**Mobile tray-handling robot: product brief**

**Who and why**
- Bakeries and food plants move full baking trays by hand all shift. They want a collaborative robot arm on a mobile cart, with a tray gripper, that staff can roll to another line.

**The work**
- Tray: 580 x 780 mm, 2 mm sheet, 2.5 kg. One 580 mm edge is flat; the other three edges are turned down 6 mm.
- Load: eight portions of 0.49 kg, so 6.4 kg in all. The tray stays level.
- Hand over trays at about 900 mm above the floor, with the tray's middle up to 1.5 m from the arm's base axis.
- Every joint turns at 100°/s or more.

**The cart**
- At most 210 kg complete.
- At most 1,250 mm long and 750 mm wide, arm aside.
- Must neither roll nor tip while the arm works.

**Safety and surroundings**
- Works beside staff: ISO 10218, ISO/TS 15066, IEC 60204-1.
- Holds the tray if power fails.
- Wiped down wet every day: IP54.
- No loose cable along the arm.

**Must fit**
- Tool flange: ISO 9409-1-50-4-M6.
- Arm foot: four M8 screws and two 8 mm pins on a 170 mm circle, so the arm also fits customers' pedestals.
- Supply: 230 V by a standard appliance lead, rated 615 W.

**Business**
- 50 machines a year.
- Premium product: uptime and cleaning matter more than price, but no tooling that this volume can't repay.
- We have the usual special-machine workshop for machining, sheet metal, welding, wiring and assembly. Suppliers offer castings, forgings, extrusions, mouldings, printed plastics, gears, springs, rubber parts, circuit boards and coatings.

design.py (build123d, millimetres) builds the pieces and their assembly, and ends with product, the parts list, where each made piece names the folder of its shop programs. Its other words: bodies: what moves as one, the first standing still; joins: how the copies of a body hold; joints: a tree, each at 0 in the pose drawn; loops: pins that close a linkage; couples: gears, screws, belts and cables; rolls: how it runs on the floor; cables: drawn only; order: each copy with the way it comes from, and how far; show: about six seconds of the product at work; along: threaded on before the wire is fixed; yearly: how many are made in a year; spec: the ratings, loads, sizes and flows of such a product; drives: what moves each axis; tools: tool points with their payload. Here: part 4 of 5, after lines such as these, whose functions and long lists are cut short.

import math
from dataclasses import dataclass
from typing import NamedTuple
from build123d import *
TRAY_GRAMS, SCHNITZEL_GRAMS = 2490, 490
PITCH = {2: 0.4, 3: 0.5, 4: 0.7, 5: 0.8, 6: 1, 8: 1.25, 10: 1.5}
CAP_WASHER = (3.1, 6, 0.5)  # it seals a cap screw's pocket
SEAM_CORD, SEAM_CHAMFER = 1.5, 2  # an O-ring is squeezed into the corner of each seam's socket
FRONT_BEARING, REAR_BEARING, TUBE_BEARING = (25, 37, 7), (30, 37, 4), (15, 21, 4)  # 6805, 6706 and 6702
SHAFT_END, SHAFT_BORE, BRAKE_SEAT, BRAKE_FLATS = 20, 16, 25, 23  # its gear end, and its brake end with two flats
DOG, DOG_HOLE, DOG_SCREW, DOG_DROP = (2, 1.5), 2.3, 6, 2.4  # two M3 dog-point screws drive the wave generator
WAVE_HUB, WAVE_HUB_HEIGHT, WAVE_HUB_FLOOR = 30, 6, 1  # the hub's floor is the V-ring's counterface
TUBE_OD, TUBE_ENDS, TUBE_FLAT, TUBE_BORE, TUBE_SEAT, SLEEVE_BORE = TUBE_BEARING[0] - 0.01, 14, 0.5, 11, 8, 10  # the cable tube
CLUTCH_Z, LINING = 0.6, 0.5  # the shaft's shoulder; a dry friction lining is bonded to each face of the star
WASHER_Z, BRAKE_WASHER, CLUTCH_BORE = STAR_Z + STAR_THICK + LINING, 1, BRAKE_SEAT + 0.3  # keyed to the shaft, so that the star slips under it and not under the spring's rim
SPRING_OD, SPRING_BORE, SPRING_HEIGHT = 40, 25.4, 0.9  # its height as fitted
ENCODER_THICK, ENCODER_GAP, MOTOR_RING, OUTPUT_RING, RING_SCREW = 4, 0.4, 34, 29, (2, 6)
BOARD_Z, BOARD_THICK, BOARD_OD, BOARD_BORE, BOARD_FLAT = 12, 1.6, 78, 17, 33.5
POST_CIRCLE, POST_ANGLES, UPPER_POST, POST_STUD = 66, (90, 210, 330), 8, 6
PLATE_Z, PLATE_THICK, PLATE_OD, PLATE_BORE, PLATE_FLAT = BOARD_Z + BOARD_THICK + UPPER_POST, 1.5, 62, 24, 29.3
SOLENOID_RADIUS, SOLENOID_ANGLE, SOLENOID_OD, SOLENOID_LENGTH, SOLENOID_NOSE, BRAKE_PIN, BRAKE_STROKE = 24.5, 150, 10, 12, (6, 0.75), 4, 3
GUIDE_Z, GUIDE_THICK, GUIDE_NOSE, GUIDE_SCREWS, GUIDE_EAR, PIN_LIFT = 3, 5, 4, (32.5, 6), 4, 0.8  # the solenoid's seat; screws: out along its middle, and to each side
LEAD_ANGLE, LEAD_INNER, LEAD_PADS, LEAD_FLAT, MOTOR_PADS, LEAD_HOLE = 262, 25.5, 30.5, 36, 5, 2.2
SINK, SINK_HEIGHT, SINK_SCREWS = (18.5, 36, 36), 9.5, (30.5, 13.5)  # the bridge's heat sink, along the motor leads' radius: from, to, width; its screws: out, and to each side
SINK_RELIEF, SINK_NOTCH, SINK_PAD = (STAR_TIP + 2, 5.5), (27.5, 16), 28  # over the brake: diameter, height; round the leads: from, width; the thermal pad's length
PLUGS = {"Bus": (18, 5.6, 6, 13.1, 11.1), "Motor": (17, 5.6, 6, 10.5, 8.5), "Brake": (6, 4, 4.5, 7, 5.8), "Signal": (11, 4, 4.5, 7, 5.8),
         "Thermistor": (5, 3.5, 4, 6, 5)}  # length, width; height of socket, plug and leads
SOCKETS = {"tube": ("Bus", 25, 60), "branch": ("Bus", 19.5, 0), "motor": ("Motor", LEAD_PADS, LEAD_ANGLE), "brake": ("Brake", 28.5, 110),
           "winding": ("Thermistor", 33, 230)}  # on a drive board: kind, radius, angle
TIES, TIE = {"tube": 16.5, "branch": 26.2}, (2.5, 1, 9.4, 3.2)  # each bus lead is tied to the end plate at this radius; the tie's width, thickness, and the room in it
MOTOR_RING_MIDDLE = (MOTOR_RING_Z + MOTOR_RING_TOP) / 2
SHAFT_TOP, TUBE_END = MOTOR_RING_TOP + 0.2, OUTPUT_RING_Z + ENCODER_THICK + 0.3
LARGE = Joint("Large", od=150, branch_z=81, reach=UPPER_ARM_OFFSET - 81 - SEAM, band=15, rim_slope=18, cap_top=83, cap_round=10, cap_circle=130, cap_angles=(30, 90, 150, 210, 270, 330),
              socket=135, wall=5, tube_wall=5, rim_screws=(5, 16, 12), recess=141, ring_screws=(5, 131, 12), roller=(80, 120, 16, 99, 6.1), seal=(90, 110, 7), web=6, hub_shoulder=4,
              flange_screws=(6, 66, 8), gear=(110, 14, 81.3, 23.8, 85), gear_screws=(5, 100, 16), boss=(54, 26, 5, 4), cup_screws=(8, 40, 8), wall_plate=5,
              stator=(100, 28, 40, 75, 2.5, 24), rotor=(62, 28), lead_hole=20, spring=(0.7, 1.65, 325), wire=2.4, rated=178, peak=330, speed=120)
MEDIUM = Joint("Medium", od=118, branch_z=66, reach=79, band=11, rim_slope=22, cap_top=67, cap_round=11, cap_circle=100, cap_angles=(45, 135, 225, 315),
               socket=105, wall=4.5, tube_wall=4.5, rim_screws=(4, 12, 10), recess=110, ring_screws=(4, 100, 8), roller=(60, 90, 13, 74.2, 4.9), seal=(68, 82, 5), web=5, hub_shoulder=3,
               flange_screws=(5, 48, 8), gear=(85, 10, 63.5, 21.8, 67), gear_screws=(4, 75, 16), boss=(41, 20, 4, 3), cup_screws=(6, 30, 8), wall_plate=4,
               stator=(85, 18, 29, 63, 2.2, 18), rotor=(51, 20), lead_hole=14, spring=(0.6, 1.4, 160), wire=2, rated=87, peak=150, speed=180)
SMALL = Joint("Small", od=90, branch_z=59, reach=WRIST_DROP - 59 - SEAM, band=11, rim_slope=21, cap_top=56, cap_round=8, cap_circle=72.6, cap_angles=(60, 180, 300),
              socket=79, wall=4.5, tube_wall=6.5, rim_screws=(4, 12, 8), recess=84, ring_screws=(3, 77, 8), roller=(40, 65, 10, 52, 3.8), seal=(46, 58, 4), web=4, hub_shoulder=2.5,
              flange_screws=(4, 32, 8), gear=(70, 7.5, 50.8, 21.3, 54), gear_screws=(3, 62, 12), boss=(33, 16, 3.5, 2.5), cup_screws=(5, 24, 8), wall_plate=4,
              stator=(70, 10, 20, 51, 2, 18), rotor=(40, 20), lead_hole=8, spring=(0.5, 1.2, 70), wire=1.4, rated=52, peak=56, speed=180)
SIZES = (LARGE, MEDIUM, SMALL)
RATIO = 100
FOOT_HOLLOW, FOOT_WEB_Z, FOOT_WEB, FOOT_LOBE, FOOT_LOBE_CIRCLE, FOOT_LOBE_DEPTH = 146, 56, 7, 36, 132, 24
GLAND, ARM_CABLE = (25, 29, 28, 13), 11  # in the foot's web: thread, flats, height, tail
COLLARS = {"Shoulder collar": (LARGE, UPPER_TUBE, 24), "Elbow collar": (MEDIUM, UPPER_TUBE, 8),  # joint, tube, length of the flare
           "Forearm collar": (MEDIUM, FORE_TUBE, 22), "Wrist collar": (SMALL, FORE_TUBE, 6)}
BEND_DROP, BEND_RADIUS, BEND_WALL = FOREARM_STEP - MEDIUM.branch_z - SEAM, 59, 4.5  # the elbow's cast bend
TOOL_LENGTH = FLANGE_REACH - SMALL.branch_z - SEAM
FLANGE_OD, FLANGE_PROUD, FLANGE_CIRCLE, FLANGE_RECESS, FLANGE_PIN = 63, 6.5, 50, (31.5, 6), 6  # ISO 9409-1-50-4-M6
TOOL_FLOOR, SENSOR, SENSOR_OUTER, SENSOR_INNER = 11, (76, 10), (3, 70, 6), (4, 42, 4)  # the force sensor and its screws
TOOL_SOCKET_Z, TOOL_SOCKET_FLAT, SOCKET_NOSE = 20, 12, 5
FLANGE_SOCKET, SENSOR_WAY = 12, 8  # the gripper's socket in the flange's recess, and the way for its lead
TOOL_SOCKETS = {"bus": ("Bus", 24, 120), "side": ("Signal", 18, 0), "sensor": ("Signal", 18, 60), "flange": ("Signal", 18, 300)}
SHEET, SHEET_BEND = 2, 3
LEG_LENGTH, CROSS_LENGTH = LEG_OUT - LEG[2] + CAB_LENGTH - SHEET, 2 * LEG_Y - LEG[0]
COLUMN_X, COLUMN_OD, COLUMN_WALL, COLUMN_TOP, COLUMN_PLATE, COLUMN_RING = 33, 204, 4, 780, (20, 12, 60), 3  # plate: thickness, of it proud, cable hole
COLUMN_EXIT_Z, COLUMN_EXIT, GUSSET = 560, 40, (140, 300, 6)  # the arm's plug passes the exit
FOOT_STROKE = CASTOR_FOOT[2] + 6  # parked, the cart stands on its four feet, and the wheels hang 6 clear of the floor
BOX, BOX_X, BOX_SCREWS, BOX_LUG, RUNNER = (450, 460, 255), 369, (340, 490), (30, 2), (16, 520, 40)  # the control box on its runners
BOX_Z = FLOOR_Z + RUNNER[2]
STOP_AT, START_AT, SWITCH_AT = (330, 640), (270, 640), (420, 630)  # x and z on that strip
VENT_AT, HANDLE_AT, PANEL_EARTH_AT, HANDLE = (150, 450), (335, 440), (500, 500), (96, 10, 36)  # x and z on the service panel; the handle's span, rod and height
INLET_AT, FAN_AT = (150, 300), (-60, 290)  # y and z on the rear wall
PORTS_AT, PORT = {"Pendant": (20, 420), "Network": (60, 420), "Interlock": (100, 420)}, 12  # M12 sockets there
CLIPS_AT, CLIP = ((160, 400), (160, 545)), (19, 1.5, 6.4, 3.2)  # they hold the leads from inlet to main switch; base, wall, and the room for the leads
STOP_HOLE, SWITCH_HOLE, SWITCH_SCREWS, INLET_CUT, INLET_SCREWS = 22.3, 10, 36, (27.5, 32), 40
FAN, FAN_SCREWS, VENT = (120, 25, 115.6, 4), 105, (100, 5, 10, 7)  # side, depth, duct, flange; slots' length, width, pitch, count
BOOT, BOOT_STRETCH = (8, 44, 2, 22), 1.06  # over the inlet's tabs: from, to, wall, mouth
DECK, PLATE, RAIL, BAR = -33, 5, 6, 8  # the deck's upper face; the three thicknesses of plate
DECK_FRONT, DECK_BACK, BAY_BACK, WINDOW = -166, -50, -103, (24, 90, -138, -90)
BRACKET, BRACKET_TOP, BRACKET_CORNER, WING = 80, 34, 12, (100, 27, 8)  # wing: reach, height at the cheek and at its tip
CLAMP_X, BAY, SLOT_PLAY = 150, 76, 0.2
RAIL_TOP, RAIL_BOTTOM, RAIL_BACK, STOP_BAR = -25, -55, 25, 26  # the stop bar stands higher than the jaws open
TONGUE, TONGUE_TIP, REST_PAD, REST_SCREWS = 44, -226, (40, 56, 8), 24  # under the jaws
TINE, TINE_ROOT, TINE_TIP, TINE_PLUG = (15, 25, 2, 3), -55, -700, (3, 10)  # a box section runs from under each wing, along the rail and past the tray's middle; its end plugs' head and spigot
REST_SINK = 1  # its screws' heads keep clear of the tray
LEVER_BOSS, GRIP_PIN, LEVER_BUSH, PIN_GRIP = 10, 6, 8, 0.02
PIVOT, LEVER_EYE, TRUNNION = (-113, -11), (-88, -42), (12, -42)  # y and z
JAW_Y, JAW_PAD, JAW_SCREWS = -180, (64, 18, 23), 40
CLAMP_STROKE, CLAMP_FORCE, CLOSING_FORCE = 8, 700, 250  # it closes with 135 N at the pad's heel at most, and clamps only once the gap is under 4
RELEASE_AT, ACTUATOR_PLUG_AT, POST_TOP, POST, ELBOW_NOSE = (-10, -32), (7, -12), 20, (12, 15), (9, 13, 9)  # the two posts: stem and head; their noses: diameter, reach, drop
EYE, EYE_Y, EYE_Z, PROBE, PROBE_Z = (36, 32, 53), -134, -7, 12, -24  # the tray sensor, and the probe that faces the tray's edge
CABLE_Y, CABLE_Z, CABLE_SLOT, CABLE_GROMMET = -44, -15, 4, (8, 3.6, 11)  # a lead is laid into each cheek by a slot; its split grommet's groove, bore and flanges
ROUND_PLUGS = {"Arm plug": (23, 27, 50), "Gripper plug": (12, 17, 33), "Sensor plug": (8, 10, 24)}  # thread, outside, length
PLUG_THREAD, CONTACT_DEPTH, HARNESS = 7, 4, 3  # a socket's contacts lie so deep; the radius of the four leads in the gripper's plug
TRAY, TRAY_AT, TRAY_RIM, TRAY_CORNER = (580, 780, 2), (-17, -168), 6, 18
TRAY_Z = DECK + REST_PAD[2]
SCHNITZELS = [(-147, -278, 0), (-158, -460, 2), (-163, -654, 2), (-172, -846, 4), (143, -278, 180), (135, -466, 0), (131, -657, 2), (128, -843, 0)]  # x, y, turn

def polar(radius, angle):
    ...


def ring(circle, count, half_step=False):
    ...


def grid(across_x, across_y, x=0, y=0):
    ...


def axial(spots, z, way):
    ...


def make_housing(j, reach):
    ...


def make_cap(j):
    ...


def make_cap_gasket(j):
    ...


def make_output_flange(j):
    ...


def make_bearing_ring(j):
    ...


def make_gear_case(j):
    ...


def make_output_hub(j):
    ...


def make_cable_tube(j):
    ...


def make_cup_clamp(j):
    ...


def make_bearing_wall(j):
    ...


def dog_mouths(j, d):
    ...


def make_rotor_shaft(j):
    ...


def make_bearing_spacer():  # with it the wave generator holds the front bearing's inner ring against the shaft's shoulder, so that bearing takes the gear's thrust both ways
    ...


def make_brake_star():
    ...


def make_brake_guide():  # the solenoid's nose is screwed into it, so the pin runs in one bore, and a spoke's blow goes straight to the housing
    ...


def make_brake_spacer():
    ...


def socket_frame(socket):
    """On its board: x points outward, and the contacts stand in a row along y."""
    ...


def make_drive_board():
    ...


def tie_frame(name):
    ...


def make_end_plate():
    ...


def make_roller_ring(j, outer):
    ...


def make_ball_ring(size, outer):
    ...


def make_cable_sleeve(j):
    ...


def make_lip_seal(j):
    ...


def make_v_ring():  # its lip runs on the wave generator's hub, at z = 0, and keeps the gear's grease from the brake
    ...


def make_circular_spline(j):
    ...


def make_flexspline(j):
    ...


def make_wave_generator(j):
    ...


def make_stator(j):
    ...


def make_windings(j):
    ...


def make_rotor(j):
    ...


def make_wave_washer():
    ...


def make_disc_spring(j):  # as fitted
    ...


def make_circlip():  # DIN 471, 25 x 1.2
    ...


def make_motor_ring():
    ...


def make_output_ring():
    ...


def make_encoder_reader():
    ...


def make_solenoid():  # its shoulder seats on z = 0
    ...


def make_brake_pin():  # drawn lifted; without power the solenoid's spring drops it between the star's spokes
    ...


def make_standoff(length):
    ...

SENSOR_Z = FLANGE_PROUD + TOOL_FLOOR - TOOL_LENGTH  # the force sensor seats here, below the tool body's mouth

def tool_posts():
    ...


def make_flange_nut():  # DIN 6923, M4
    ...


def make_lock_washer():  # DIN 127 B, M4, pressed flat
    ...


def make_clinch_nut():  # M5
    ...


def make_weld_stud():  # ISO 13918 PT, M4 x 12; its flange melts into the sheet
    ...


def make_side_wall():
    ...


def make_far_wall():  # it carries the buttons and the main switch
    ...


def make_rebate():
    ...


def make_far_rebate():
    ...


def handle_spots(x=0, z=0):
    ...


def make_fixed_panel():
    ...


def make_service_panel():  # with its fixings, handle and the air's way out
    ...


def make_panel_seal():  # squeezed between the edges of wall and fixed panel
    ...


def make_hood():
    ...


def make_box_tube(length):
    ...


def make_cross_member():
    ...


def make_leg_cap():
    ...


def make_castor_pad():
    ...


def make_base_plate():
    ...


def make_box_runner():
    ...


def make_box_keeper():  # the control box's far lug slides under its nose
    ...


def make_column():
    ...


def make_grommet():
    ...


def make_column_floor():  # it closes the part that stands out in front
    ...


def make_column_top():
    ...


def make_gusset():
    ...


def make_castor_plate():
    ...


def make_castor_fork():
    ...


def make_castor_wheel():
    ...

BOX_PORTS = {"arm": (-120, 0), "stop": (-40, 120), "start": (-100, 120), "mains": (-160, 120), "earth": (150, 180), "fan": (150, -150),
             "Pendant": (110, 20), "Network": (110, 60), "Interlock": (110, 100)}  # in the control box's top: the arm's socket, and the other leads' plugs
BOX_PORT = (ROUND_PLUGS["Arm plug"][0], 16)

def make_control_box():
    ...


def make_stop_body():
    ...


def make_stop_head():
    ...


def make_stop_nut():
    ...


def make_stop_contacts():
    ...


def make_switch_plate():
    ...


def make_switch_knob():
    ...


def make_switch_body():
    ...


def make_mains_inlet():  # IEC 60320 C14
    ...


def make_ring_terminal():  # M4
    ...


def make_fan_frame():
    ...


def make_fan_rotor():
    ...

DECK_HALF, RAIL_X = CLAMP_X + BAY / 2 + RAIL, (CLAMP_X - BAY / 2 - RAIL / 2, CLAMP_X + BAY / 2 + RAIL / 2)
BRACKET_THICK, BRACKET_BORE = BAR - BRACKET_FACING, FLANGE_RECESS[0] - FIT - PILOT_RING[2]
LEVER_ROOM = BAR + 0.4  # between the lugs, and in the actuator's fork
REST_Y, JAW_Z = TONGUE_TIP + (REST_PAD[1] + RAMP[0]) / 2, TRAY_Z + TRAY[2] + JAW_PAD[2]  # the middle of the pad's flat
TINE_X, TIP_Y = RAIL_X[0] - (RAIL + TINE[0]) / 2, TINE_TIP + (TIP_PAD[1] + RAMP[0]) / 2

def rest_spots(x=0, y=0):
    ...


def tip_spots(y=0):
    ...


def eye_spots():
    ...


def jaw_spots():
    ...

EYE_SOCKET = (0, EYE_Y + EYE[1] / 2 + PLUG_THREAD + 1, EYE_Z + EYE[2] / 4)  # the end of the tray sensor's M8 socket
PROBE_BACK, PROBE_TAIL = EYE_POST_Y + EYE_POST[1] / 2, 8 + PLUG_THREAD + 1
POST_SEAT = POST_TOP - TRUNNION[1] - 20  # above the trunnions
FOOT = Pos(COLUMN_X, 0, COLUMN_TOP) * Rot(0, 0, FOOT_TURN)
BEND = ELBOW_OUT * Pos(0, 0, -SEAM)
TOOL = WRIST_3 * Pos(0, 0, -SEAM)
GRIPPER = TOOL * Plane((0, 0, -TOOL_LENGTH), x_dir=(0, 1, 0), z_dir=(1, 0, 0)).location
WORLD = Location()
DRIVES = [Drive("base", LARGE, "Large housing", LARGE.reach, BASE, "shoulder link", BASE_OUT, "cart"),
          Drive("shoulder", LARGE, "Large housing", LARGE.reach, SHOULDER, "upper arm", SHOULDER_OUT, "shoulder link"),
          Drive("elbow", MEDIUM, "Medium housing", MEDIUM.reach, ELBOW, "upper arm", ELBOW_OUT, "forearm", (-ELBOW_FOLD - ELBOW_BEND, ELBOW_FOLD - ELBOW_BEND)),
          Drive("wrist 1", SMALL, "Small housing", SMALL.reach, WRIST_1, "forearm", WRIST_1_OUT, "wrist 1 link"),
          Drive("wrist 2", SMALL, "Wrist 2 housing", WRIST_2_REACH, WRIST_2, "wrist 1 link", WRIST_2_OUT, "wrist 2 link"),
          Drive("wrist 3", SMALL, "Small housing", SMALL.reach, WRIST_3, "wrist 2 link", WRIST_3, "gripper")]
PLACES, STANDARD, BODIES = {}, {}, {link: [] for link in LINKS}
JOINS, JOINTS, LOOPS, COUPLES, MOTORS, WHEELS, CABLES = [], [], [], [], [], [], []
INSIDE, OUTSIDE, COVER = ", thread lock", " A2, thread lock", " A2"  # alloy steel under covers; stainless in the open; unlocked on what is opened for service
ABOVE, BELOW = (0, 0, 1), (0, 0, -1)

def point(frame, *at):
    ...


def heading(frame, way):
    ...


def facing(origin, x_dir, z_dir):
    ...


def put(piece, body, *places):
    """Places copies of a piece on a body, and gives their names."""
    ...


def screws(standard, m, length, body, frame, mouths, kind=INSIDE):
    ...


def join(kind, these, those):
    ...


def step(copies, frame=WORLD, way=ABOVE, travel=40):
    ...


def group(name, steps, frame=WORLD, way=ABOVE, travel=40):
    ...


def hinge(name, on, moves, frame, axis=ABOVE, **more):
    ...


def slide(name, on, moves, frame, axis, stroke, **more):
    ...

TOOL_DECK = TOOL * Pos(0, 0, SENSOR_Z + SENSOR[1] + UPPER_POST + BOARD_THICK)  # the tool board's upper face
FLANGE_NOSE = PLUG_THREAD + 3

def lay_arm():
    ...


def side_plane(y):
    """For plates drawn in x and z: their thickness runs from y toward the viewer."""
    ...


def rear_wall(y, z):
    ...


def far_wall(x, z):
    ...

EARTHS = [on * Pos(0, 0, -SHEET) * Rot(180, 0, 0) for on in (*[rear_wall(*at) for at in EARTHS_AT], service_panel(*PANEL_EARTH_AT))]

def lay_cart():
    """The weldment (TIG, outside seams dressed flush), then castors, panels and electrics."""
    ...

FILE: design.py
def lay_gripper():
    """A welded aluminium frame, whose two tines bear the tray, with two lever clamps; each lever is pulled shut by an actuator on trunnions, through the spring pack in its rod."""
    fixed = lambda piece, *places: put(piece, "gripper", *[GRIPPER * p for p in places])
    across = lambda x, y=0, z=0: facing((x, y, z), (0, 1, 0), (1, 0, 0))  # for plates drawn in y and z, and for pins
    sides, ahead, behind, grommets = (-1, 1), (0, -1, 0), (0, 1, 0), []
    deck, bracket, stop_bar = fixed("Deck", Pos(0, 0, DECK - PLATE)), fixed("Bracket", side_plane(0)), fixed("Stop bar", side_plane(DECK_FRONT + PLATE))
    cheeks = fixed("Cheek", *[across(side * (BRACKET - PLATE) / 2 - PLATE / 2) for side in sides])
    wings = fixed("Wing", *[Pos(0, DECK_BACK - PLATE / 2, 0) * Rot(0, 0, 90 - 90 * side) * side_plane(PLATE / 2) for side in sides])
    rails = fixed("Rail", *[across(side * x - RAIL / 2) for side in sides for x in RAIL_X])
    lugs = fixed("Lug", *[across(side * CLAMP_X + x) for side in sides for x in (-LEVER_ROOM / 2 - PLATE, LEVER_ROOM / 2)])
    keel, pilot = fixed("Keel", across(-PLATE / 2)), fixed("Pilot ring", side_plane(0))
    tines = fixed("Tine", *[Pos(side * TINE_X, 0, DECK - PLATE) for side in sides])
    join("weld", bracket + cheeks + wings + rails + lugs + stop_bar + keel + tines, deck), join("weld", cheeks, bracket), join("press", pilot, bracket)
    for tine, rail in zip(tines, rails[::2]):
        join("weld", stop_bar + [tine], [rail])
    steps = [{"put": deck}, step(keel + tines, way=BELOW), step(lugs), step(rails, way=behind, travel=80), step(bracket), step(cheeks), step(wings), step(stop_bar), step(pilot, way=behind)]
    for side, name, k in ((-1, "left", 0), (1, "right", 2)):
        x, lever_body, case_body, rod_body = side * CLAMP_X, name + " lever", name + " actuator", name + " rod"
        jaw, pivot, eye, trunnion = GRIPPER * Pos(x, JAW_Y, JAW_Z), GRIPPER * Pos(x, *PIVOT), GRIPPER * Pos(x, *LEVER_EYE), GRIPPER * Pos(x, *TRUNNION)
        lever, bar, pad = put("Lever", lever_body, GRIPPER * across(x - BAR / 2)), put("Jaw bar", lever_body, jaw), put("Jaw pad", lever_body, jaw * Pos(0, 0, -JAW_PAD[2]))
        case, rod, eye_pin = put("Actuator case", case_body, trunnion), put("Actuator rod", rod_body, eye), put("Dowel 6x18", rod_body, eye * across(-9))
        pivot_pin, trunnions = fixed("Dowel 6x18", across(x - 9, *PIVOT)), fixed("Pull dowel", *[Pos(x, *TRUNNION) * Rot(0, 0, turn) * across(-BAY / 2 - RAIL) for turn in (0, 180)])
        bushes = put("Lever bush", lever_body, *[GRIPPER * across(x - BAR / 2, *at) for at in (PIVOT, LEVER_EYE)])
        join("weld", bar, lever), join("press", bushes, lever), join("press", eye_pin, rod), join("press", pivot_pin, lugs[k:k + 2])
        for pin, rail in zip(trunnions, rails[k:k + 2][::side]):
            join("press", [pin], [rail])
        clamp = [{"put": lever}, step(bar, way=BELOW), step(bushes, way=(1, 0, 0)), step(pad, way=BELOW),
                 step(screws("ISO10642", 4, 16, lever_body, jaw, axial(jaw_spots(), PLATE, -1), OUTSIDE)), step(case + rod, way=behind), step(eye_pin, way=(1, 0, 0))]
        rest, tip, middle = Pos(x, REST_Y, DECK), Pos(side * TINE_X, TIP_Y, DECK - PLATE), DECK - PLATE - TINE[1] / 2
        plugs = fixed("Tine plug", *[facing((side * TINE_X, y, middle), (1, 0, 0), way) for y, way in ((TINE_TIP, ahead), (TINE_ROOT, behind))])
        grommet = fixed("Cable grommet", across(side * (BRACKET - PLATE) / 2 - PLATE / 2, CABLE_Y, CABLE_Z))
        join("press", plugs, [tines[k // 2]]), join("snap", grommet, [cheeks[k // 2]])
        grommets += grommet
        steps += [step(plugs[:1], way=ahead), step(plugs[1:], way=behind), step(fixed("Tip pad", tip)), step(screws("ISO7380", 4, 35, "gripper", GRIPPER * tip, axial(tip_spots(), -TINE[1], 1), OUTSIDE), way=BELOW),
                  step(fixed("Rest pad", rest)), step(screws("ISO10642", 3, 12, "gripper", GRIPPER * rest, axial(rest_spots(), REST_PAD[2] - REST_SINK, -1), OUTSIDE)),
                  *group(name + " clamp", clamp, travel=80), step(pivot_pin, way=(side, 0, 0)), step(trunnions[:1], way=(-1, 0, 0), travel=20), step(trunnions[1:], way=(1, 0, 0), travel=20),
                  step(put("Actuator plug", case_body, GRIPPER * Pos(x + ACTUATOR_PLUG_AT[0], ACTUATOR_PLUG_AT[1], TRUNNION[1])))]
        hinge(name + " trunnion", "gripper", case_body, trunnion, (1, 0, 0), range=[-1, 4])
        slide(name + " clamp", case_body, rod_body, eye, ahead, CLAMP_STROKE)
        hinge(lever_body, "gripper", lever_body, pivot, (-1, 0, 0), range=[0, 15])
        LOOPS.append({"between": [rod_body, lever_body], "at": point(eye, 0, 0, 0), "axis": [1, 0, 0]})
        MOTORS.append({"joint": name + " clamp", "by": case + rod, "rated": CLAMP_FORCE, "peak": CLAMP_FORCE, "speed": 10, "brake": True})
    backward = lambda at: facing(at, (1, 0, 0), behind)
    probe = [{"put": fixed("Sensor post", side_plane(PROBE_BACK))}, step(fixed("Probe", side_plane(PROBE_BACK) * Pos(0, PROBE_Z, 0)), way=behind, travel=60)]
    sensors = [{"group": "probe", "steps": probe}, {"put": ["@probe"], "path": [[0, 10, 0], [0, 0, 100]]},
               step(fixed("Tray sensor", WORLD) + fixed("Sensor window", side_plane(EYE_Y - EYE[1] / 2) * Pos(0, EYE_Z + EYE[2] / 2, 0))),
               step(screws("ISO4762", 4, 40, "gripper", GRIPPER, axial(eye_spots(), DECK - PLATE, 1), OUTSIDE), way=BELOW),
               {"put": fixed("Sensor plug", backward(EYE_SOCKET)), "path": [[0, 10, 0], [0, 0, 100]]},
               {"put": fixed("Sensor plug", backward((0, PROBE_BACK + PROBE_TAIL, PROBE_Z))), "path": [[0, 25, 0], [0, 0, 100]]},
               {"put": fixed("Gripper plug", side_plane(FLANGE_RECESS[1] - FLANGE_NOSE)), "path": [[0, -20, 0], [0, 0, 100]]}, {"put": grommets, "in_place": "opened"}]
    dowel = fixed("Dowel 6x14", side_plane(14 - BRACKET_THICK) * Pos(0, FLANGE_CIRCLE / 2, 0))
    tray, food = fixed("Tray", Pos(*TRAY_AT, TRAY_Z)), fixed("Schnitzel", *[Pos(x, y, TRAY_Z + TRAY[2]) * Rot(0, 0, turn) for x, y, turn in SCHNITZELS])
    join("press", dowel, bracket), join("rests", food, tray)
    return [*group("gripper", steps + [step(dowel, way=behind)], way=ahead),
            step(screws("ISO4762", 6, 16, "gripper", GRIPPER * side_plane(0), axial(ring(FLANGE_CIRCLE, 4, True), BRACKET_THICK, -1), OUTSIDE), way=ahead, travel=20),
            *sensors, step(tray, way=ahead, travel=80), step(food)]


ORDER = lay_cart() + lay_arm() + lay_gripper()

# ================================================================ cables
BUS_WIRE, BUS_SIGNALS = 2.6, 3.2  # 2.5 mm2 in ETFE from end to end; four cores in a sheath
DATA_WIRE, THIN_WIRE, MAINS_WIRE, TOOL_WIRE, PORT_WIRE, ABREAST = 2, 0.8, 2.8, 3.5, 6, 3.2


def cable(d, colour, *route):
    """route: (body, frame, point, direction) of each place that it passes."""
    CABLES.append({"d": d, "finish": colour + " plastic", "through": [[body, point(frame, *at), heading(frame, way)] for body, frame, at, way in route]})


def back(route):
    return [(body, frame, at, tuple(-v for v in way)) for body, frame, at, way in route[::-1]]


def at_plug(body, board, socket, face, side=0):
    """Where a lead enters a plug: by its inner (-1) or outer (1) face."""
    _, width, _, _, level = PLUGS[socket[0]]
    return body, board * socket_frame(socket), (face * width / 2, side, level), (-face, 0, 0)


def board_top(d):
    return d.frame * Pos(0, 0, d.size.floor + BOARD_Z + BOARD_THICK)


def in_tie(d, name, side):
    return d.link, d.frame * Pos(0, 0, d.size.floor + PLATE_Z + PLATE_THICK + TIE[3] / 2) * tie_frame(name), (0, side, 0), (1, 0, 0)


def through_tube(d, side, turn=0):
    """From beyond a joint's output flange through its hollow shaft, where it is free to twist, and under its tie to the board; the crimped contacts pass the shaft, and click into their plug afterwards."""
    j, entry, top = d.size, d.out_frame * Rot(0, 0, turn), d.frame * Rot(0, 0, SOCKETS["tube"][2]) * Pos(0, 0, d.size.floor)
    across = (Vector(heading(entry, (0, 1, 0))) + Vector(heading(top, (0, 1, 0)))).normalized()
    middle = facing(point(d.frame, 0, 0, j.floor / 2), across, heading(d.frame, ABOVE))
    return [(d.out_link, entry, (0, side, -j.web), ABOVE), (d.link, middle, (side, 0, 0), ABOVE), (d.link, top, (-1, side, TUBE_END - 5), ABOVE), (d.link, top, (8, side, TUBE_END + 4.5), (1, 0, 0)),
            in_tie(d, "tube", side), at_plug(d.link, board_top(d), SOCKETS["tube"], -1, side)]


def through_branch(d, side):
    """From the board, under its tie, over the board's edge, round the motor and into the middle of the side branch."""
    j = d.size
    x, floor = j.gear[0] / 2 + j.tube_wall + 4.5, d.frame * Pos(0, 0, j.floor)
    return [*back([at_plug(d.link, board_top(d), SOCKETS["branch"], 1, side)]), in_tie(d, "branch", side),
            (d.link, floor, (PLATE_FLAT + 3, side, PLATE_Z + PLATE_THICK + 0.5), (1, 0, -1)), (d.link, floor, (x - 9, side, BOARD_Z), ((x - 40) / 14, 0, -1)), (d.link, floor, (x, side, -5), BELOW), (d.link, d.frame, (x + 9, side, j.branch_z), (1, 0, 0))]


def lay_bus():
    """The arm's cable runs from its plug to the foot's gland; from there 48 V, return, and a sheath with the data pair and the two stop lines run from board to board."""
    base, shoulder, elbow, wrist_1, wrist_2, wrist_3 = DRIVES
    x, z, gland = BOX_X + BOX_PORTS["arm"][0], BOX_Z + BOX[2] + BOX_PORT[1] + ROUND_PLUGS["Arm plug"][2] - PLUG_THREAD, FOOT_WEB_Z + GLAND[3]
    cable(ARM_CABLE, "black", ("cart", WORLD, (x, 0, z), ABOVE), ("cart", WORLD, (x - 45, 0, COLUMN_EXIT_Z), (-1, 0, 0)), ("cart", WORLD, (COLUMN_X + 80, 0, COLUMN_EXIT_Z), (-1, 0, 0)),
          ("cart", WORLD, (COLUMN_X, 0, COLUMN_EXIT_Z + 80), ABOVE), ("cart", FOOT, (0, 0, gland), ABOVE))
    last = TOOL * Rot(0, 0, TOOL_SOCKETS["bus"][2])
    for colour, s in (("red", -ABREAST), ("grey", 0), ("black", ABREAST)):
        lead = lambda *route: cable(BUS_WIRE if s else BUS_SIGNALS, colour, *route)
        round_bend = [("forearm", BEND, (0, -s, BEND_RADIUS - BEND_DROP - 10), BELOW), ("forearm", BEND, (MEDIUM.reach, -s, -BEND_DROP), (1, 0, 0))]
        lead(("cart", FOOT, (0, s, gland), ABOVE), *through_tube(base, s))
        lead(*through_branch(base, s), *through_tube(shoulder, s, 180))
        lead(*through_branch(shoulder, s), *back(through_branch(elbow, s)))
        lead(*back(through_tube(elbow, s, 180)), *round_bend, *back(through_branch(wrist_1, s)))
        lead(*back(through_tube(wrist_1, s, 180)), *back(through_branch(wrist_2, s)))
        lead(*back(through_tube(wrist_2, s, 180)), *back(through_branch(wrist_3, s)))
        lead(*back(through_tube(wrist_3, s, TOOL_SOCKETS["bus"][2])), ("gripper", last, (8.5, s, -11), (1, 0, 0)), at_plug("gripper", TOOL_DECK, TOOL_SOCKETS["bus"], -1, s))


def lay_motor_leads(d):
    j, leads, top = d.size, d.frame * Rot(0, 0, LEAD_ANGLE), d.size.coil_z + d.size.stator[2]
    start, deck = max(j.stator[3] / 2 + 3, LEAD_PADS), board_top(d)
    for colour, k in (("brown", -1), ("black", 0), ("grey", 1)):
        cable(j.wire, colour, *[(d.link, leads, (start, k * (j.wire + 0.4), z), ABOVE) for z in (top, j.floor - 1)], (d.link, leads, (LEAD_FLAT + 2 + j.wire, k * MOTOR_PADS, j.floor + BOARD_Z + 3), ABOVE),
              at_plug(d.link, deck, SOCKETS["motor"], 1, k * MOTOR_PADS))
    for k in (-1, 1):  # the thermistor in the windings
        beside, out = -1.5 * j.wire - 1, LEAD_FLAT + 2 + 0.5 * k
        cable(THIN_WIRE, "white", *[(d.link, leads, (start - 1 + 0.5 * k, beside, z), ABOVE) for z in (top, j.floor - 1)], (d.link, leads, (out, -7, j.floor + BOARD_Z - 1), (0, -0.4, 1)),
              (d.link, leads, (out - 1, -15.5, j.floor + BOARD_Z + 6), (-0.3, -1, 0.2)), at_plug(d.link, deck, SOCKETS["winding"], 1, -0.5 * k))
    coil = deck * Pos(*polar(SOLENOID_RADIUS, SOLENOID_ANGLE))
    for colour, k in (("red", -1), ("black", 1)):
        cable(THIN_WIRE, colour, (d.link, coil, (SOLENOID_OD / 2, 0.6 * k, 2.5), (1, 0, 0.3)), at_plug(d.link, deck, SOCKETS["brake"], -1, k))


def lay_cabinet_wires():
    """Only its earth lead goes to the service panel, in a loop, so that the panel can be lifted off its studs and stood aside."""
    at = lambda frame, place, way: ("cart", frame, place, way)
    inlet, switch, stop, start = rear_wall(*INLET_AT), far_wall(*SWITCH_AT), far_wall(*STOP_AT), far_wall(*START_AT)
    port = lambda name, x, y=0: at(Pos(BOX_X, 0, BOX_Z + BOX[2] + BOX_PORT[1]) * Pos(*BOX_PORTS[name]), (x, y, 0), BELOW)
    eye = lambda k: at(EARTHS[k], (0, -17, 3.2), (0, -1, 0))
    loop = lambda x, z, reach: (at(WORLD, (x, 40, z), (0, -1, 0)), at(WORLD, (x + reach / 2, 20 - abs(reach) / 2, z - 8), (reach, 0, 0)), at(WORLD, (x + reach, 40, z - 16), (0, 1, 0)))
    over = BOX_Z + BOX[2]
    for colour, k in (("brown", 1), ("blue", -1)):
        clipped = [at(rear_wall(*place), (k * CLIP[2] / 4, y, -SHEET - CLIP[1] - CLIP[3] / 2), (0, 1, 0)) for place in CLIPS_AT for y in (-CLIP[0] / 2, CLIP[0] / 2)]
        cable(MAINS_WIRE, colour, at(inlet, (7 * k, 3, -32), BELOW), at(inlet, (7 * k, 3, -BOOT[1]), BELOW), at(inlet, (7 * k, 22, -60), (0, 1, 0)), *clipped,
              at(rear_wall(*CLIPS_AT[-1]), (15 + 2 * k, 40, -40), (0.4, 0.2, -1)), at(switch, (-10 * k - 25, -50, -32), (1, 0.5, 0.1)), at(switch, (-10 * k, -21.5, -25), (0, 1, 0)))
        cable(MAINS_WIRE, colour, at(switch, (10 * k, 0, -31.6), BELOW), at(switch, (40, -20 + 2 * k, -130), (1, -0.3, -0.3)), port("mains", -5 * k))
    cable(MAINS_WIRE, "green", at(inlet, (0, 7, -32), BELOW), at(inlet, (0, 7, -BOOT[1]), BELOW), at(inlet, (0, -8, -59), (0, -1, 0)), at(inlet, (25, -30, -55), (1, 0, 0)), at(inlet, (64, 15, -30), (0, 1, 0)),
          at(inlet, (57, 40, -12), (-1, 0, 0.5)), *back([eye(0)]))
    cable(MAINS_WIRE, "green", eye(1), at(EARTHS[1], (30, -60, 75), ABOVE), port("earth", 0))
    cable(MAINS_WIRE, "green", eye(2), at(EARTHS[2], (-20, -60, 40), (-1, 0, 1)), *loop(PANEL_EARTH_AT[0] + 70, over + 70, -70), at(EARTHS[3], (0, -50, 40), BELOW), *back([eye(3)]))
    for x in (-5, 5):  # two channels, out and back
        for y in (-14, 14):
            cable(DATA_WIRE, "orange", at(stop, (x, y, -47), BELOW), port("stop", -x, -y / 3))
            cable(DATA_WIRE, "white", at(start, (x, y, -47), BELOW), port("start", -x, -y / 3))  # its contact and its lamp
    for name, place in PORTS_AT.items():
        wall = rear_wall(*place)
        cable(PORT_WIRE, "grey", at(wall, (0, 0, -PORT), BELOW), at(wall, (0, 30, -42), (0, 1, 0)), at(wall, (0, over + 70 - place[1], -120), BELOW), port(name, 0))
    for colour, k in (("red", -1), ("black", 1)):
        fan = rear_wall(*FAN_AT)
        cable(1.5, colour, at(fan, (k, FAN[0] / 2, -FAN[1]), (0, 1, 0)), at(fan, (k, over - FAN_AT[1], -45), (0, 1, 0)), at(fan, (k, over + 60 - FAN_AT[1], -100), BELOW), port("fan", 0, k))


def lay_tool_cables():
    """Sheathed cables with all their cores: from the tool board to the force sensor and the two sockets, and from the gripper's moulded plug to a plug on each actuator and sensor."""
    inner = lambda name: ("gripper", TOOL * Rot(0, 0, TOOL_SOCKETS[name][2]))
    plug = lambda name, face: at_plug("gripper", TOOL_DECK, TOOL_SOCKETS[name], face)
    cable(DATA_WIRE, "grey", (*inner("sensor"), (SENSOR_WAY / 2 + 1.5, 0, SENSOR_Z + SENSOR[1]), ABOVE), (*inner("sensor"), (SENSOR_WAY / 2 + 1.5, 0, -TOOL_SOCKET_Z), ABOVE), plug("sensor", -1))
    cable(TOOL_WIRE, "grey", (*inner("flange"), (0, 0, FLANGE_RECESS[1] + FLANGE_SOCKET - 2 - TOOL_LENGTH), ABOVE), (*inner("flange"), (1, 0, -TOOL_SOCKET_Z - 4), ABOVE), plug("flange", -1))
    cable(DATA_WIRE, "grey", (*inner("side"), (SMALL.r - 6, 0, -TOOL_SOCKET_Z), (-1, 0, 0)), plug("side", 1))
    at = lambda place, way: ("gripper", GRIPPER, place, way)
    start, ahead, tail = FLANGE_RECESS[1] - FLANGE_NOSE + PLUG_THREAD - ROUND_PLUGS["Gripper plug"][2], (0, -1, 0), ROUND_PLUGS["Sensor plug"][2] - PLUG_THREAD
    harness = lambda x, z: [at((x * HARNESS, y, z * HARNESS), ahead) for y in (FLANGE_RECESS[1] - FLANGE_NOSE + CONTACT_DEPTH, start)]
    for side, name in ((-1, "left"), (1, "right")):
        x, y, outward = side * CLAMP_X + ACTUATOR_PLUG_AT[0], ACTUATOR_PLUG_AT[1] - ELBOW_NOSE[1], (side, 0, 0)
        cable(TOOL_WIRE, "grey", *harness(side, 0), at((15 * side, CABLE_Y, -9), (side, -0.1, -0.8)), at((side * (BRACKET / 2 - PLATE - 3), CABLE_Y, CABLE_Z), outward),
              at((side * (BRACKET / 2 + 4), CABLE_Y, CABLE_Z), outward), at((side * 70, CABLE_Y, -22), outward), at((side * RAIL_X[0], CABLE_Y, RAIL_TOP + TOOL_WIRE), outward), at((x - 8 * side, CABLE_Y - 3, -8), (0.5 * side, 0, 1)),
              (name + " actuator", GRIPPER, (x, y, POST_TOP - ELBOW_NOSE[2]), (0, 1, 0)))
    cable(TOOL_WIRE, "grey", *harness(0, -1), *[at((0, PROBE_BACK + PROBE_TAIL + y, PROBE_Z), ahead) for y in (tail, 0)])
    cable(TOOL_WIRE, "grey", *harness(0, 1), *[at((0, EYE_SOCKET[1] + y, EYE_SOCKET[2]), ahead) for y in (tail, 0)])


lay_bus(), lay_cabinet_wires(), lay_tool_cables()
for drive in DRIVES:
    lay_motor_leads(drive)


# ================================================================ what the pieces are made of
STAINLESS, ALUMINIUM, GREY, SILVER = "stainless steel 304", "aluminium 6061-T6", "#b4b6b8 paint", "anodised aluminium"
PIECES = {}


def made(material, finish, *names, **more):
    for name in names:
        PIECES[name] = {"folder": name.lower().replace(" ", "_"), "material": material, "finish": finish, **more}


def bought(name, what, material, finish, grams, **more):
    PIECES[name] = {"bought": what, "material": material, "finish": finish, "grams": grams, **more}


def thread(male, d, start, end, pitch=0):
    return {"male": male, "d": d, "pitch": pitch or PITCH[d], "from": list(start), "to": list(end)}


def of_each(*names):
    return [f"{j.name} {name}" for j in SIZES for name in names]

made("aluminium A356", GREY, *of_each("housing"), "Wrist 2 housing", "Elbow bend")
made(ALUMINIUM, SILVER, *of_each("output flange", "bearing ring", "gear case", "bearing wall", "cable tube"), *COLLARS, "Upper arm tube", "Forearm tube", "Foot", "Tool body", "Tool flange", "Tine", "Sensor post")
made("aluminium 7075-T6", SILVER, *of_each("output hub"))
made("steel C45", "steel", *of_each("rotor shaft"))
made("PA12", "#6fb5e8 plastic", *of_each("cap"))
made("foam", "black rubber", *of_each("cap gasket"), "Panel gasket")  # closed-cell EPDM
made("rubber EPDM", "black rubber", *of_each("seam band"), "Foot seal")
made("rubber EPDM", "#b4b6b8 rubber", "Tool band", folder="small_seam_band")
made("acetal (POM)", "black plastic", *of_each("slide ring"))
made("aluminium 5052-H32", "aluminium", "End plate", "Heat sink")
made("stainless steel 420", "steel", "Brake star", "Brake washer")
made("FR4", "green plastic", "Drive board", "Tool board")
made("phenolic laminate", "#9a6848 plastic", "Jaw pad", "Rest pad", "Tip pad")
made(STAINLESS, "stainless steel", *of_each("cup clamp"), "Brake guide", "Brake spacer", "Leg", "Leg cap", "Cross member", "Castor pad", "Base plate", "Box runner", "Box keeper", "Column", "Column floor", "Column top", "Gusset",
     "Hood", "Side wall", "Far wall", "Rebate", "Far rebate", "Fixed panel", "Service panel", "Pilot ring")
made("aluminium 5052-H32", SILVER, "Deck", "Keel", "Bracket", "Cheek", "Wing", "Rail", "Lug", "Stop bar", "Lever", "Jaw bar")
made("steel C45", "steel", "Bearing spacer")

# The motors are named by their rated torque; at the peak currents they give 4.6, 2.1 and 0.85 N m, of which the gears pass 70 to 75%.
# The drives' ratings are the gears' at 2000 rpm for their full life; standing or slow, gears and motors bear 280, 140 and 54 N m for good.
for j, gear, gear_grams, roller, roller_grams, motor, motor_grams in (
        (LARGE, 32, (445, 178, 267), "CRB8016", (402, 298), "100 x 28, 4.4 N m, 23 A peak", (475, 260, 300)),
        (MEDIUM, 25, (210, 84, 126), "CRB6013", (173, 127), "85 x 18, 1.9 N m, 16 A peak", (227, 190, 155)),
        (SMALL, 20, (140, 56, 84), "CRB4010", (93, 67), "70 x 10, 0.75 N m, 8 A peak", (89, 103, 72))):
    reducer, motor = f"strain wave gear, high-torque cup set, size {gear}, {RATIO}:1", f"frameless servo motor 48 V, {motor}, with a thermistor"
    hub_threads = [thread(False, 3, outer, inner) for (outer, _), (inner, _) in zip(dog_mouths(j, WAVE_HUB), dog_mouths(j, SHAFT_END))]
    for part, grams, more in zip(("circular spline", "flexspline", "wave generator"), gear_grams, ({}, {}, {"threads": hub_threads})):
        bought(f"{j.name} {part}", reducer, "alloy steel", "steel", grams, **more)
    for part, grams in zip(("outer", "inner"), roller_grams):
        bought(f"{j.name} output bearing {part}", f"crossed roller bearing {roller}, {j.roller[0]} x {j.roller[1]} x {j.roller[2]}", "bearing steel", "steel", grams)
    for part, material, finish, grams in zip(("stator", "windings", "rotor"), ("electrical steel", "copper", "steel"), ("blackened steel", "copper", "nickel"), motor_grams):
        bought(f"{j.name} {part}", motor, material, finish, grams)
    bought(f"{j.name} cable sleeve", f"PTFE cable sleeve {TUBE_BORE} x {SLEEVE_BORE}, cut to length", "PTFE", "white plastic", round((j.web + j.floor + TUBE_END) / 28))
    bought(f"{j.name} lip seal", "slim reducer shaft seal {} x {} x {}, NBR, moulded to order".format(*j.seal), "rubber NBR", "black rubber", round(j.seal[0] * j.seal[2] / 20))
    bought(f"{j.name} disc spring", f"disc spring {SPRING_OD} x {SPRING_BORE} x {j.spring[0]}, {j.spring[1]} high free, {j.spring[2]} N as fitted, made to order",
           "spring steel", "blackened steel", round(5.9 * j.spring[0], 1))
    PIECES[f"{j.name} seam O-ring"] = {"bought": f"ORING {j.socket - 2 * SEAM_CORD:g}x{SEAM_CORD}", "material": "rubber NBR"}
for part, grams in (("outer", 4), ("inner", 3)):
    bought(f"Front bearing {part}", "ball bearing 6805-2RS, 25 x 37 x 7", "bearing steel", "steel", 3 * grams)
    bought(f"Rear bearing {part}", "ball bearing 6706-2RS, 30 x 37 x 4", "bearing steel", "steel", grams)
    bought(f"Tube bearing {part}", "ball bearing 6702-2RS, 15 x 21 x 4", "bearing steel", "steel", grams / 2)
bought("Wave washer", "bearing preload wave washer 36.8 x 33.6 x 0.5, narrow, 50 N", "spring steel", "blackened steel", 0.8, flexible=True)
bought("Circlip", "external circlip DIN 471 25 x 1.2", "spring steel", "blackened steel", 1.9, flexible=True)
bought("Brake lining", f"friction washer {SPRING_OD} x {CLUTCH_BORE} x {LINING}, resin-bonded, for dry running on steel, friction 0.35 to 0.45", "phenolic laminate", "#5a4632 plastic", 0.7)
bought("V-ring", "V-ring seal V-14A, NBR", "rubber NBR", "black rubber", 0.5)
bought("Dog screw, thread lock", f"set screw with dog point, ISO 4028 M3 x {DOG_SCREW}, 45H", "alloy steel", "blackened steel", 0.2, threads=[thread(True, 3, (0, 0, 0), (0, 0, DOG[1] - DOG_SCREW))])
bought("Motor encoder ring", f"magnetic encoder ring on a set-screw hub {BRAKE_SEAT} x {MOTOR_RING}, absolute, 18 bit", "stainless steel 430", "dark grey plastic", 10,
       threads=[thread(False, RING_SCREW[0], (-MOTOR_RING / 2, 0, MOTOR_RING_MIDDLE), (-BRAKE_SEAT / 2, 0, MOTOR_RING_MIDDLE))])
bought("Output encoder ring", f"magnetic encoder ring on a set-screw hub {TUBE_ENDS} x {OUTPUT_RING}, absolute, 18 bit", "stainless steel 430", "dark grey plastic", 15,
       threads=[thread(False, RING_SCREW[0], (-OUTPUT_RING / 2, 0, ENCODER_THICK / 2), (-TUBE_ENDS / 2, 0, ENCODER_THICK / 2))])
for kind, what, finish, grams in (("Bus", "2 power contacts 40 A and 4 signal contacts 3 A", "black", 3), ("Motor", "3 power contacts 40 A", "yellow", 3), ("Brake", "2 contacts 2 A", "white", 0.2), ("Signal", "6 contacts 3 A", "white", 0.4),
                                  ("Thermistor", "2 contacts 1 A", "white", 0.1)):
    for part in ("socket", "plug"):
        bought(f"{kind} {part}", f"keyed wire-to-board connector, socket and latching plug, {what}", "PA6", finish + " plastic", grams)
bought("Cable tie", "cable tie 2.5 x 100, heat-stabilised", "PA6", "black plastic", 0.2, flexible=True)
bought("Cap washer", "sealing washer for M3, {} x {} x {}, captive on its screw".format(*CAP_WASHER), "PA6", "white plastic", 0.02)
bought("Encoder reader", "magnetic encoder read head, solder-down, 3.3 V, SPI", "epoxy", "black plastic", 0.4)
bought("Thermal pad", f"very soft thermal gap pad {SINK_PAD} x {SINK_NOTCH[0] - SINK[0]:g} x {BOARD_Z - SINK_HEIGHT}, 6 W/m K, insulating, self-adhesive", "silicone rubber", "#9aa0c8 rubber", 1.5)
BRAKE_UNIT = "pin solenoid 12 V 2 W, spring-applied, with a threaded nose"
bought("Brake solenoid", BRAKE_UNIT, "steel", "zinc steel", 6, threads=[thread(True, SOLENOID_NOSE[0], (0, 0, 0), (0, 0, -GUIDE_THICK), SOLENOID_NOSE[1])])
bought("Brake pin", BRAKE_UNIT, "hardened steel", "steel", 1)
for name, length in (("Lower standoff", BOARD_Z), ("Upper standoff", UPPER_POST)):
    bought(name, f"hexagon standoff M3 x {length}, male-female, steel", "steel", "zinc steel", 2, threads=[thread(True, 3, (0, 0, 0), (0, 0, -POST_STUD)), thread(False, 3, (0, 0, length), (0, 0, length - POST_STUD))])
bought("Force sensor", "six-axis force and torque sensor 24 V, 100 N, 10 N m, RS-485", "aluminium", SILVER, 120,  # its measuring range; under a tray, contact is felt by the joints' currents
       threads=[thread(False, 3, (x, y, SENSOR_Z + SENSOR[1]), (x, y, SENSOR_Z + 3)) for x, y in tool_posts()])
bought("Flange socket", "M12 panel socket, 8 pins, 24 V 2 A, sealed", "brass", "nickel", 12, threads=[thread(True, FLANGE_SOCKET, (0, 0, 0), (0, 0, 2 - FLANGE_SOCKET), 1), thread(True, FLANGE_SOCKET, (0, 0, 2.5), (0, 0, FLANGE_NOSE), 1)])
for name, what, finish, grams in (("Arm plug", "M23 hybrid plug, keyed, 2 contacts 40 A and 4 signal contacts", "nickel", 110), ("Gripper plug", "M12 plug, 8 pins, moulded on a four-way harness", "black plastic", 25),
                                  ("Sensor plug", "M8 plug, 4 pins, moulded", "grey plastic", 5)):
    bought(name, what, "brass" if finish == "nickel" else "TPU", finish, grams, threads=[thread(False, ROUND_PLUGS[name][0], (0, 0, -PLUG_THREAD), (0, 0, 0), 1)])
GLAND_UNIT = "brass cable gland M25 x 1.5 with its lock nut, cable 10 to 17 mm, IP68"
bought("Foot gland", GLAND_UNIT, "brass", "nickel", 55, threads=[thread(True, GLAND[0], (0, 0, 0), (0, 0, -GLAND[3]), 1.5)])
bought("Gland nut", GLAND_UNIT, "brass", "nickel", 8, threads=[thread(False, GLAND[0], (0, 0, 0), (0, 0, 4), 1.5)])
bought("Tool socket", "M8 panel socket, 8 pins, 24 V 2 A", "brass", "nickel", 4, threads=[thread(True, 8, (0, 0, 0), (0, 0, -5), 1)])
bought("Blanking plug", "push-in sealing plug for an M8 socket", "rubber EPDM", "black rubber", 0.2)

CASTOR_UNIT = f"lifting and levelling castor with pedal, 60 wheel, 200 kg, foot stroke {FOOT_STROKE}, rubber sole set 4 up or down on its thread"
bought("Castor plate", CASTOR_UNIT, "steel", "black paint", 480)
bought("Castor pedal", CASTOR_UNIT, "steel", "#2e2e2e paint", 160)
bought("Castor foot", CASTOR_UNIT, "steel", "black paint", 110)  # with a rubber sole
bought("Castor fork", CASTOR_UNIT, "steel", "zinc steel", 600)
bought("Castor wheel", CASTOR_UNIT, "PA6", "#d4d2cc plastic", 90)
bought("Panel seal", "self-adhesive EPDM sealing strip 6 x 1.5", "rubber EPDM", "black rubber", 15)
bought("Grommet", "rubber grommet for a 40 mm hole, 40 x 34, 6 mm panel", "rubber", "black rubber", 8)
bought("Weld stud", "weld stud M4 x 12, ISO 13918 PT, stainless A2", STAINLESS, "stainless steel", 1.2, threads=[thread(True, 4, (0, 0, 1), (0, 0, 12))])
bought("Control box", "robot control box: enclosed power supply 230 V to 48 V 30 A and 24 V 2 A, 1500 W, with controller, electronic breaker, brake resistor and safety relays", "steel", "light grey paint", 12000,
       threads=[thread(True, BOX_PORT[0], (*BOX_PORTS["arm"], BOX[2] + 4), (*BOX_PORTS["arm"], BOX[2] + BOX_PORT[1]), 1)])
STOP_UNIT, SWITCH_UNIT, FAN_UNIT = "emergency stop button 22 mm, 40 mm head, twist release, 2 NC", "rotary cam switch 16 A, 2 positions 0-1, 2-pole, plate 48 x 48", "axial fan 120 x 120 x 25, 24 V 4 W, 135 m3/h"
bought("Stop button body", STOP_UNIT, "PA6", "yellow plastic", 14, threads=[thread(True, 22, (0, 0, -13), (0, 0, -0.5), 1.5)])
bought("Stop button head", STOP_UNIT, "PA6", "red plastic", 14)
bought("Stop button nut", STOP_UNIT, "PA6", "grey plastic", 4, threads=[thread(False, 22, (0, 0, -SHEET - 6), (0, 0, -SHEET), 1.5)])
bought("Stop button contacts", STOP_UNIT, "PA6", "grey plastic", 28)
START_UNIT = "industrial push button 22 mm, momentary, raised, 1 NO, lit 24 V"
bought("Start button body", START_UNIT, "PA6", "grey plastic", 14, threads=[thread(True, 22, (0, 0, -13), (0, 0, -0.5), 1.5)])
bought("Start button head", START_UNIT, "PC", "blue plastic", 2)
bought("Start button nut", START_UNIT, "PA6", "grey plastic", 4, threads=[thread(False, 22, (0, 0, -SHEET - 6), (0, 0, -SHEET), 1.5)])
bought("Start button contacts", START_UNIT, "PA6", "grey plastic", 28)
for name, what in zip(PORTS_AT, ("12 pins, for the teach pendant and its stop button", "X-coded, Ethernet", "8 pins, for a guard and the served machine")):
    bought(name + " socket", f"M12 panel socket, sealed, {what}", "brass", "nickel", 14, threads=[thread(True, PORT, (0, 0, 0), (0, 0, -PORT), 1)])
bought("Socket nut", "panel nut M12 x 1", "brass", "nickel", 2, threads=[thread(False, PORT, (0, 0, 0), (0, 0, 3), 1)])
FILTER_UNIT = "louvred air filter for a 120 fan, IP54: screwed frame with gasket, mat and snap-on grille"
bought("Filter frame", FILTER_UNIT, "ABS", "light grey plastic", 25)
bought("Filter grille", FILTER_UNIT, "ABS", "light grey plastic", 45)
bought("Filter mat", FILTER_UNIT, "felt", "white plastic", 3)
bought("Panel handle", "bow handle, 96 centres, M5, stainless", STAINLESS, "stainless steel", 85, threads=[thread(False, 5, (x, y, 0), (x, y, 12)) for x, y in handle_spots()])
bought("Inlet boot", "insulating boot for a fused IEC inlet", "TPE", "black rubber", 6)
bought("Cable clip", "self-adhesive cable clip 19 x 19, for two leads of 2.8", "PA6", "white plastic", 1)
bought("Main switch plate", SWITCH_UNIT, "ABS", "grey plastic", 9)
bought("Main switch knob", SWITCH_UNIT, "PA6", "black plastic", 8)
bought("Main switch body", SWITCH_UNIT, "PA6", "black plastic", 55, threads=[thread(False, 4, (x, y, -SHEET), (x, y, -SHEET - 12)) for x, y in grid(SWITCH_SCREWS, SWITCH_SCREWS)])
bought("Mains inlet", "IEC appliance inlet C14, 10 A, with fuse, screwed, 6.3 mm tabs, IP54 with its gasket and locking cord", "PA6", "black plastic", 18)
bought("Flange nut", "serrated flange nut M4, DIN 6923, stainless A2", STAINLESS, "stainless steel", 1.3, threads=[thread(False, 4, (0, 0, 0), (0, 0, 4.5))])
bought("Lock washer", "spring lock washer M4, DIN 127 B, 4.1 x 7.6 x 0.9", "spring steel", "zinc steel", 0.2)
bought("Earth terminal", "crimp ring terminal M4, 1.5-2.5 mm2", "copper", "tin", 1)
bought("Fan frame", FAN_UNIT, "PBT", "black plastic", 101)
bought("Fan rotor", FAN_UNIT, "PBT", "dark grey plastic", 70)

ACTUATOR_UNIT = f"electric linear actuator 24 V 1 A, {CLAMP_FORCE} N, 10 stroke, with its own drive and encoder, RS-485, force limit {CLOSING_FORCE} N while closing, spring pack, holding brake and hand release"
EYE_UNIT = "optical distance sensor 24 V 1 W, IP69K"
bought("Actuator case", ACTUATOR_UNIT, "stainless steel", "stainless steel", 520,
       threads=[thread(True, POST[0], *[(ACTUATOR_PLUG_AT[0], ACTUATOR_PLUG_AT[1] - TRUNNION[0], z) for z in (POST_SEAT - PLUG_THREAD - 1, POST_SEAT)], 1)])
bought("Actuator plug", "M12 plug, angled, 4 pins, stainless", "stainless steel", "stainless steel", 20, threads=[thread(False, POST[0], (0, 0, POST_SEAT - PLUG_THREAD), (0, 0, POST_SEAT), 1)])
bought("Actuator rod", ACTUATOR_UNIT, "stainless steel", "stainless steel", 45)
bought("Cable grommet", "split rubber grommet for an 8 mm hole, 3.5 mm lead, 5 mm panel", "rubber EPDM", "black rubber", 0.5)
bought("Tine plug", "ribbed end plug for box section {1} x {0} x {2}, food grade".format(*TINE), "PE", "light grey plastic", 1.5)
bought("Lever bush", f"plastic plain bush {GRIP_PIN} x {LEVER_BUSH} x {BAR}, bore E10 once pressed in, food grade, dry running", "acetal (POM)", "blue plastic", 0.3)
bought("Pull dowel", "pull dowel ISO 8733 6 x 16, stainless A1", "stainless steel", "stainless steel", 3, threads=[thread(False, 4, (0, 0, 0), (0, 0, 6))])
bought("Tray sensor", EYE_UNIT, "stainless steel", "stainless steel", 130,
       threads=[thread(True, 8, EYE_SOCKET, (0, EYE_Y + EYE[1] / 2, EYE_SOCKET[2]), 1), *[thread(False, 4, (x, y, EYE_Z), (x, y, EYE_Z + 11)) for x, y in eye_spots()]])
bought("Sensor window", EYE_UNIT, "acrylic", "#a0694a plastic", 2)
bought("Probe", "inductive sensor M12, 4 mm on all metals, 24 V 0.2 A", "stainless steel", "stainless steel", 30, threads=[thread(True, PROBE, (0, 0, 0), (0, 0, 40), 1), thread(True, 8, (0, 0, -8), (0, 0, -PROBE_TAIL), 1)])
bought("Tray", f"aluminium baking tray {TRAY[0]} x {TRAY[1]}", "aluminium", "#cfcdcd paint", TRAY_GRAMS, prop=True)
bought("Schnitzel", "breaded schnitzel", "food", "#dc9434 paint", SCHNITZEL_GRAMS, prop=True)
for name in ("Dowel 8x20", "Dowel 6x18", "Dowel 6x14", "Dowel 3x10"):
    STANDARD[name] = {"bought": name.replace("Dowel", "ISO2338"), "material": "stainless steel"}
for name, what in (("Nut M3", "ISO4032 M3"), ("Nut M4", "ISO4032 M4"), ("Clinch nut", "CLINCH M5")):  # the clinch nut is the hardened kind, for stainless sheet
    STANDARD[name] = {"bought": what, "material": "stainless steel"}


def copies(name, piece):
    return [place * piece for place in PLACES[name]]


if __name__ == "__main__":
    assembly = Compound(children=[
        *copies("Leg", make_box_tube(LEG_LENGTH)),  # Leg
        *copies("Leg cap", make_leg_cap()),  # Leg cap
        *copies("Cross member", make_cross_member()),  # Cross member
        *copies("Castor pad", make_castor_pad()),  # Castor pad
        *copies("Base plate", make_base_plate()),  # Base plate
        *copies("Box runner", make_box_runner()),  # Box runner
        *copies("Column", make_column()),  # Column
        *copies("Column floor", make_column_floor()),  # Column floor
        *copies("Column top", make_column_top()),  # Column top
        *copies("Gusset", make_gusset()),  # Gusset
        *copies("Box keeper", make_box_keeper()),  # Box keeper
        *copies("Hood", make_hood()),  # Hood
        *copies("Side wall", make_side_wall()),  # Side wall
        *copies("Rebate", make_rebate()),  # Rebate
        *copies("Far wall", make_far_wall()),  # Far wall
        *copies("Far rebate", make_far_rebate()),  # Far rebate
        *copies("Panel seal", make_panel_seal()),  # Panel seal
        *copies("Fixed panel", make_fixed_panel()),  # Fixed panel
        *copies("Service panel", make_service_panel()),  # Service panel
        *copies("Weld stud", make_weld_stud()),  # Weld stud
        *copies("Clinch nut", make_clinch_nut()),  # Clinch nut
        *copies("Castor wheel", make_castor_wheel()),  # Castor wheel
        *copies("Castor plate", make_castor_plate()),  # Castor plate
        *copies("Castor fork", make_castor_fork()),  # Castor fork
        *copies("Stop button body", make_stop_body()),  # Stop button body
        *copies("Stop button head", make_stop_head()),  # Stop button head
        *copies("Main switch plate", make_switch_plate()),  # Main switch plate
        *copies("Main switch knob", make_switch_knob()),  # Main switch knob
        *copies("Grommet", make_grommet()),  # Grommet
        *copies("Flange nut", make_flange_nut()),  # Flange nut
        *copies("Earth terminal", make_ring_terminal()),  # Earth terminal
        *copies("Lock washer", make_lock_washer()),  # Lock washer
        *copies("Stop button nut", make_stop_nut()),  # Stop button nut
        *copies("Stop button contacts", make_stop_contacts()),  # Stop button contacts
        *copies("Main switch body", make_switch_body()),  # Main switch body
        *copies("Mains inlet", make_mains_inlet()),  # Mains inlet
        *copies("Fan frame", make_fan_frame()),  # Fan frame
        *copies("Fan rotor", make_fan_rotor()),  # Fan rotor
        *copies("Control box", make_control_box()),  # Control box
        *copies("Large housing", make_housing(LARGE, LARGE.reach)),  # Large housing
        *copies("Large stator", make_stator(LARGE)),  # Large stator
        *copies("Large output hub", make_output_hub(LARGE)),  # Large output hub
        *copies("Large cable tube", make_cable_tube(LARGE)),  # Large cable tube
        *copies("Large rotor shaft", make_rotor_shaft(LARGE)),  # Large rotor shaft
        *copies("Large rotor", make_rotor(LARGE)),  # Large rotor
        *copies("Large wave generator", make_wave_generator(LARGE)),  # Large wave generator
        *copies("Large flexspline", make_flexspline(LARGE)),  # Large flexspline
        *copies("Front bearing inner", make_ball_ring(FRONT_BEARING, False)),  # Front bearing inner
        *copies("Bearing spacer", make_bearing_spacer()),  # Bearing spacer
        *copies("Rear bearing inner", make_ball_ring(REAR_BEARING, False)),  # Rear bearing inner
        *copies("Large bearing ring", make_bearing_ring(LARGE)),  # Large bearing ring
        *copies("Large lip seal", make_lip_seal(LARGE)),  # Large lip seal
        *copies("Large cable sleeve", make_cable_sleeve(LARGE)),  # Large cable sleeve
        *copies("Drive board", make_drive_board()),  # Drive board
        *copies("Front bearing outer", make_ball_ring(FRONT_BEARING, True)),  # Front bearing outer
        *copies("Large bearing wall", make_bearing_wall(LARGE)),  # Large bearing wall
        *copies("V-ring", make_v_ring()),  # V-ring
        *copies("Encoder reader", make_encoder_reader()),  # Encoder reader
        *copies("Brake star", make_brake_star()),  # Brake star
        *copies("Large disc spring", make_disc_spring(LARGE)),  # Large disc spring
        *copies("Brake solenoid", make_solenoid()),  # Brake solenoid
        *copies("Brake pin", make_brake_pin()),  # Brake pin
        *copies("Large output bearing outer", make_roller_ring(LARGE, True)),  # Large output bearing outer
        *copies("Large output bearing inner", make_roller_ring(LARGE, False)),  # Large output bearing inner
        *copies("Rear bearing outer", make_ball_ring(REAR_BEARING, True)),  # Rear bearing outer
        *copies("Large gear case", make_gear_case(LARGE)),  # Large gear case
        *copies("Large cup clamp", make_cup_clamp(LARGE)),  # Large cup clamp
        *copies("Large circular spline", make_circular_spline(LARGE)),  # Large circular spline
        *copies("End plate", make_end_plate()),  # End plate
        *copies("Large windings", make_windings(LARGE)),  # Large windings
        *copies("Wave washer", make_wave_washer()),  # Wave washer
        *copies("Large output flange", make_output_flange(LARGE)),  # Large output flange
        *copies("Circlip", make_circlip()),  # Circlip
        *copies("Brake spacer", make_brake_spacer()),  # Brake spacer
        *copies("Brake guide", make_brake_guide()),  # Brake guide
        *copies("Motor encoder ring", make_motor_ring()),  # Motor encoder ring
        *copies("Lower standoff", make_standoff(BOARD_Z)),  # Lower standoff
        *copies("Output encoder ring", make_output_ring()),  # Output encoder ring
        *copies("Upper standoff", make_standoff(UPPER_POST)),  # Upper standoff
        *copies("Large cap gasket", make_cap_gasket(LARGE)),  # Large cap gasket
        *copies("Large cap", make_cap(LARGE)),  # Large cap
        *copies("Medium housing", make_housing(MEDIUM, MEDIUM.reach)),  # Medium housing
        *copies("Medium stator", make_stator(MEDIUM)),  # Medium stator
        *copies("Medium output hub", make_output_hub(MEDIUM)),  # Medium output hub
        *copies("Medium cable tube", make_cable_tube(MEDIUM)),  # Medium cable tube
        *copies("Medium rotor shaft", make_rotor_shaft(MEDIUM)),  # Medium rotor shaft
        *copies("Medium rotor", make_rotor(MEDIUM)),  # Medium rotor
        *copies("Medium wave generator", make_wave_generator(MEDIUM)),  # Medium wave generator
        *copies("Medium flexspline", make_flexspline(MEDIUM)),  # Medium flexspline
        *copies("Medium bearing ring", make_bearing_ring(MEDIUM)),  # Medium bearing ring
        *copies("Medium lip seal", make_lip_seal(MEDIUM)),  # Medium lip seal
        *copies("Medium cable sleeve", make_cable_sleeve(MEDIUM)),  # Medium cable sleeve
        *copies("Medium bearing wall", make_bearing_wall(MEDIUM)),  # Medium bearing wall
        *copies("Medium disc spring", make_disc_spring(MEDIUM)),  # Medium disc spring
        *copies("Medium output bearing outer", make_roller_ring(MEDIUM, True)),  # Medium output bearing outer
        *copies("Medium output bearing inner", make_roller_ring(MEDIUM, False)),  # Medium output bearing inner
        *copies("Medium gear case", make_gear_case(MEDIUM)),  # Medium gear case
        *copies("Medium cup clamp", make_cup_clamp(MEDIUM)),  # Medium cup clamp
        *copies("Medium circular spline", make_circular_spline(MEDIUM)),  # Medium circular spline
        *copies("Medium windings", make_windings(MEDIUM)),  # Medium windings
        *copies("Medium output flange", make_output_flange(MEDIUM)),  # Medium output flange
        *copies("Medium cap gasket", make_cap_gasket(MEDIUM)),  # Medium cap gasket
        *copies("Medium cap", make_cap(MEDIUM)),  # Medium cap
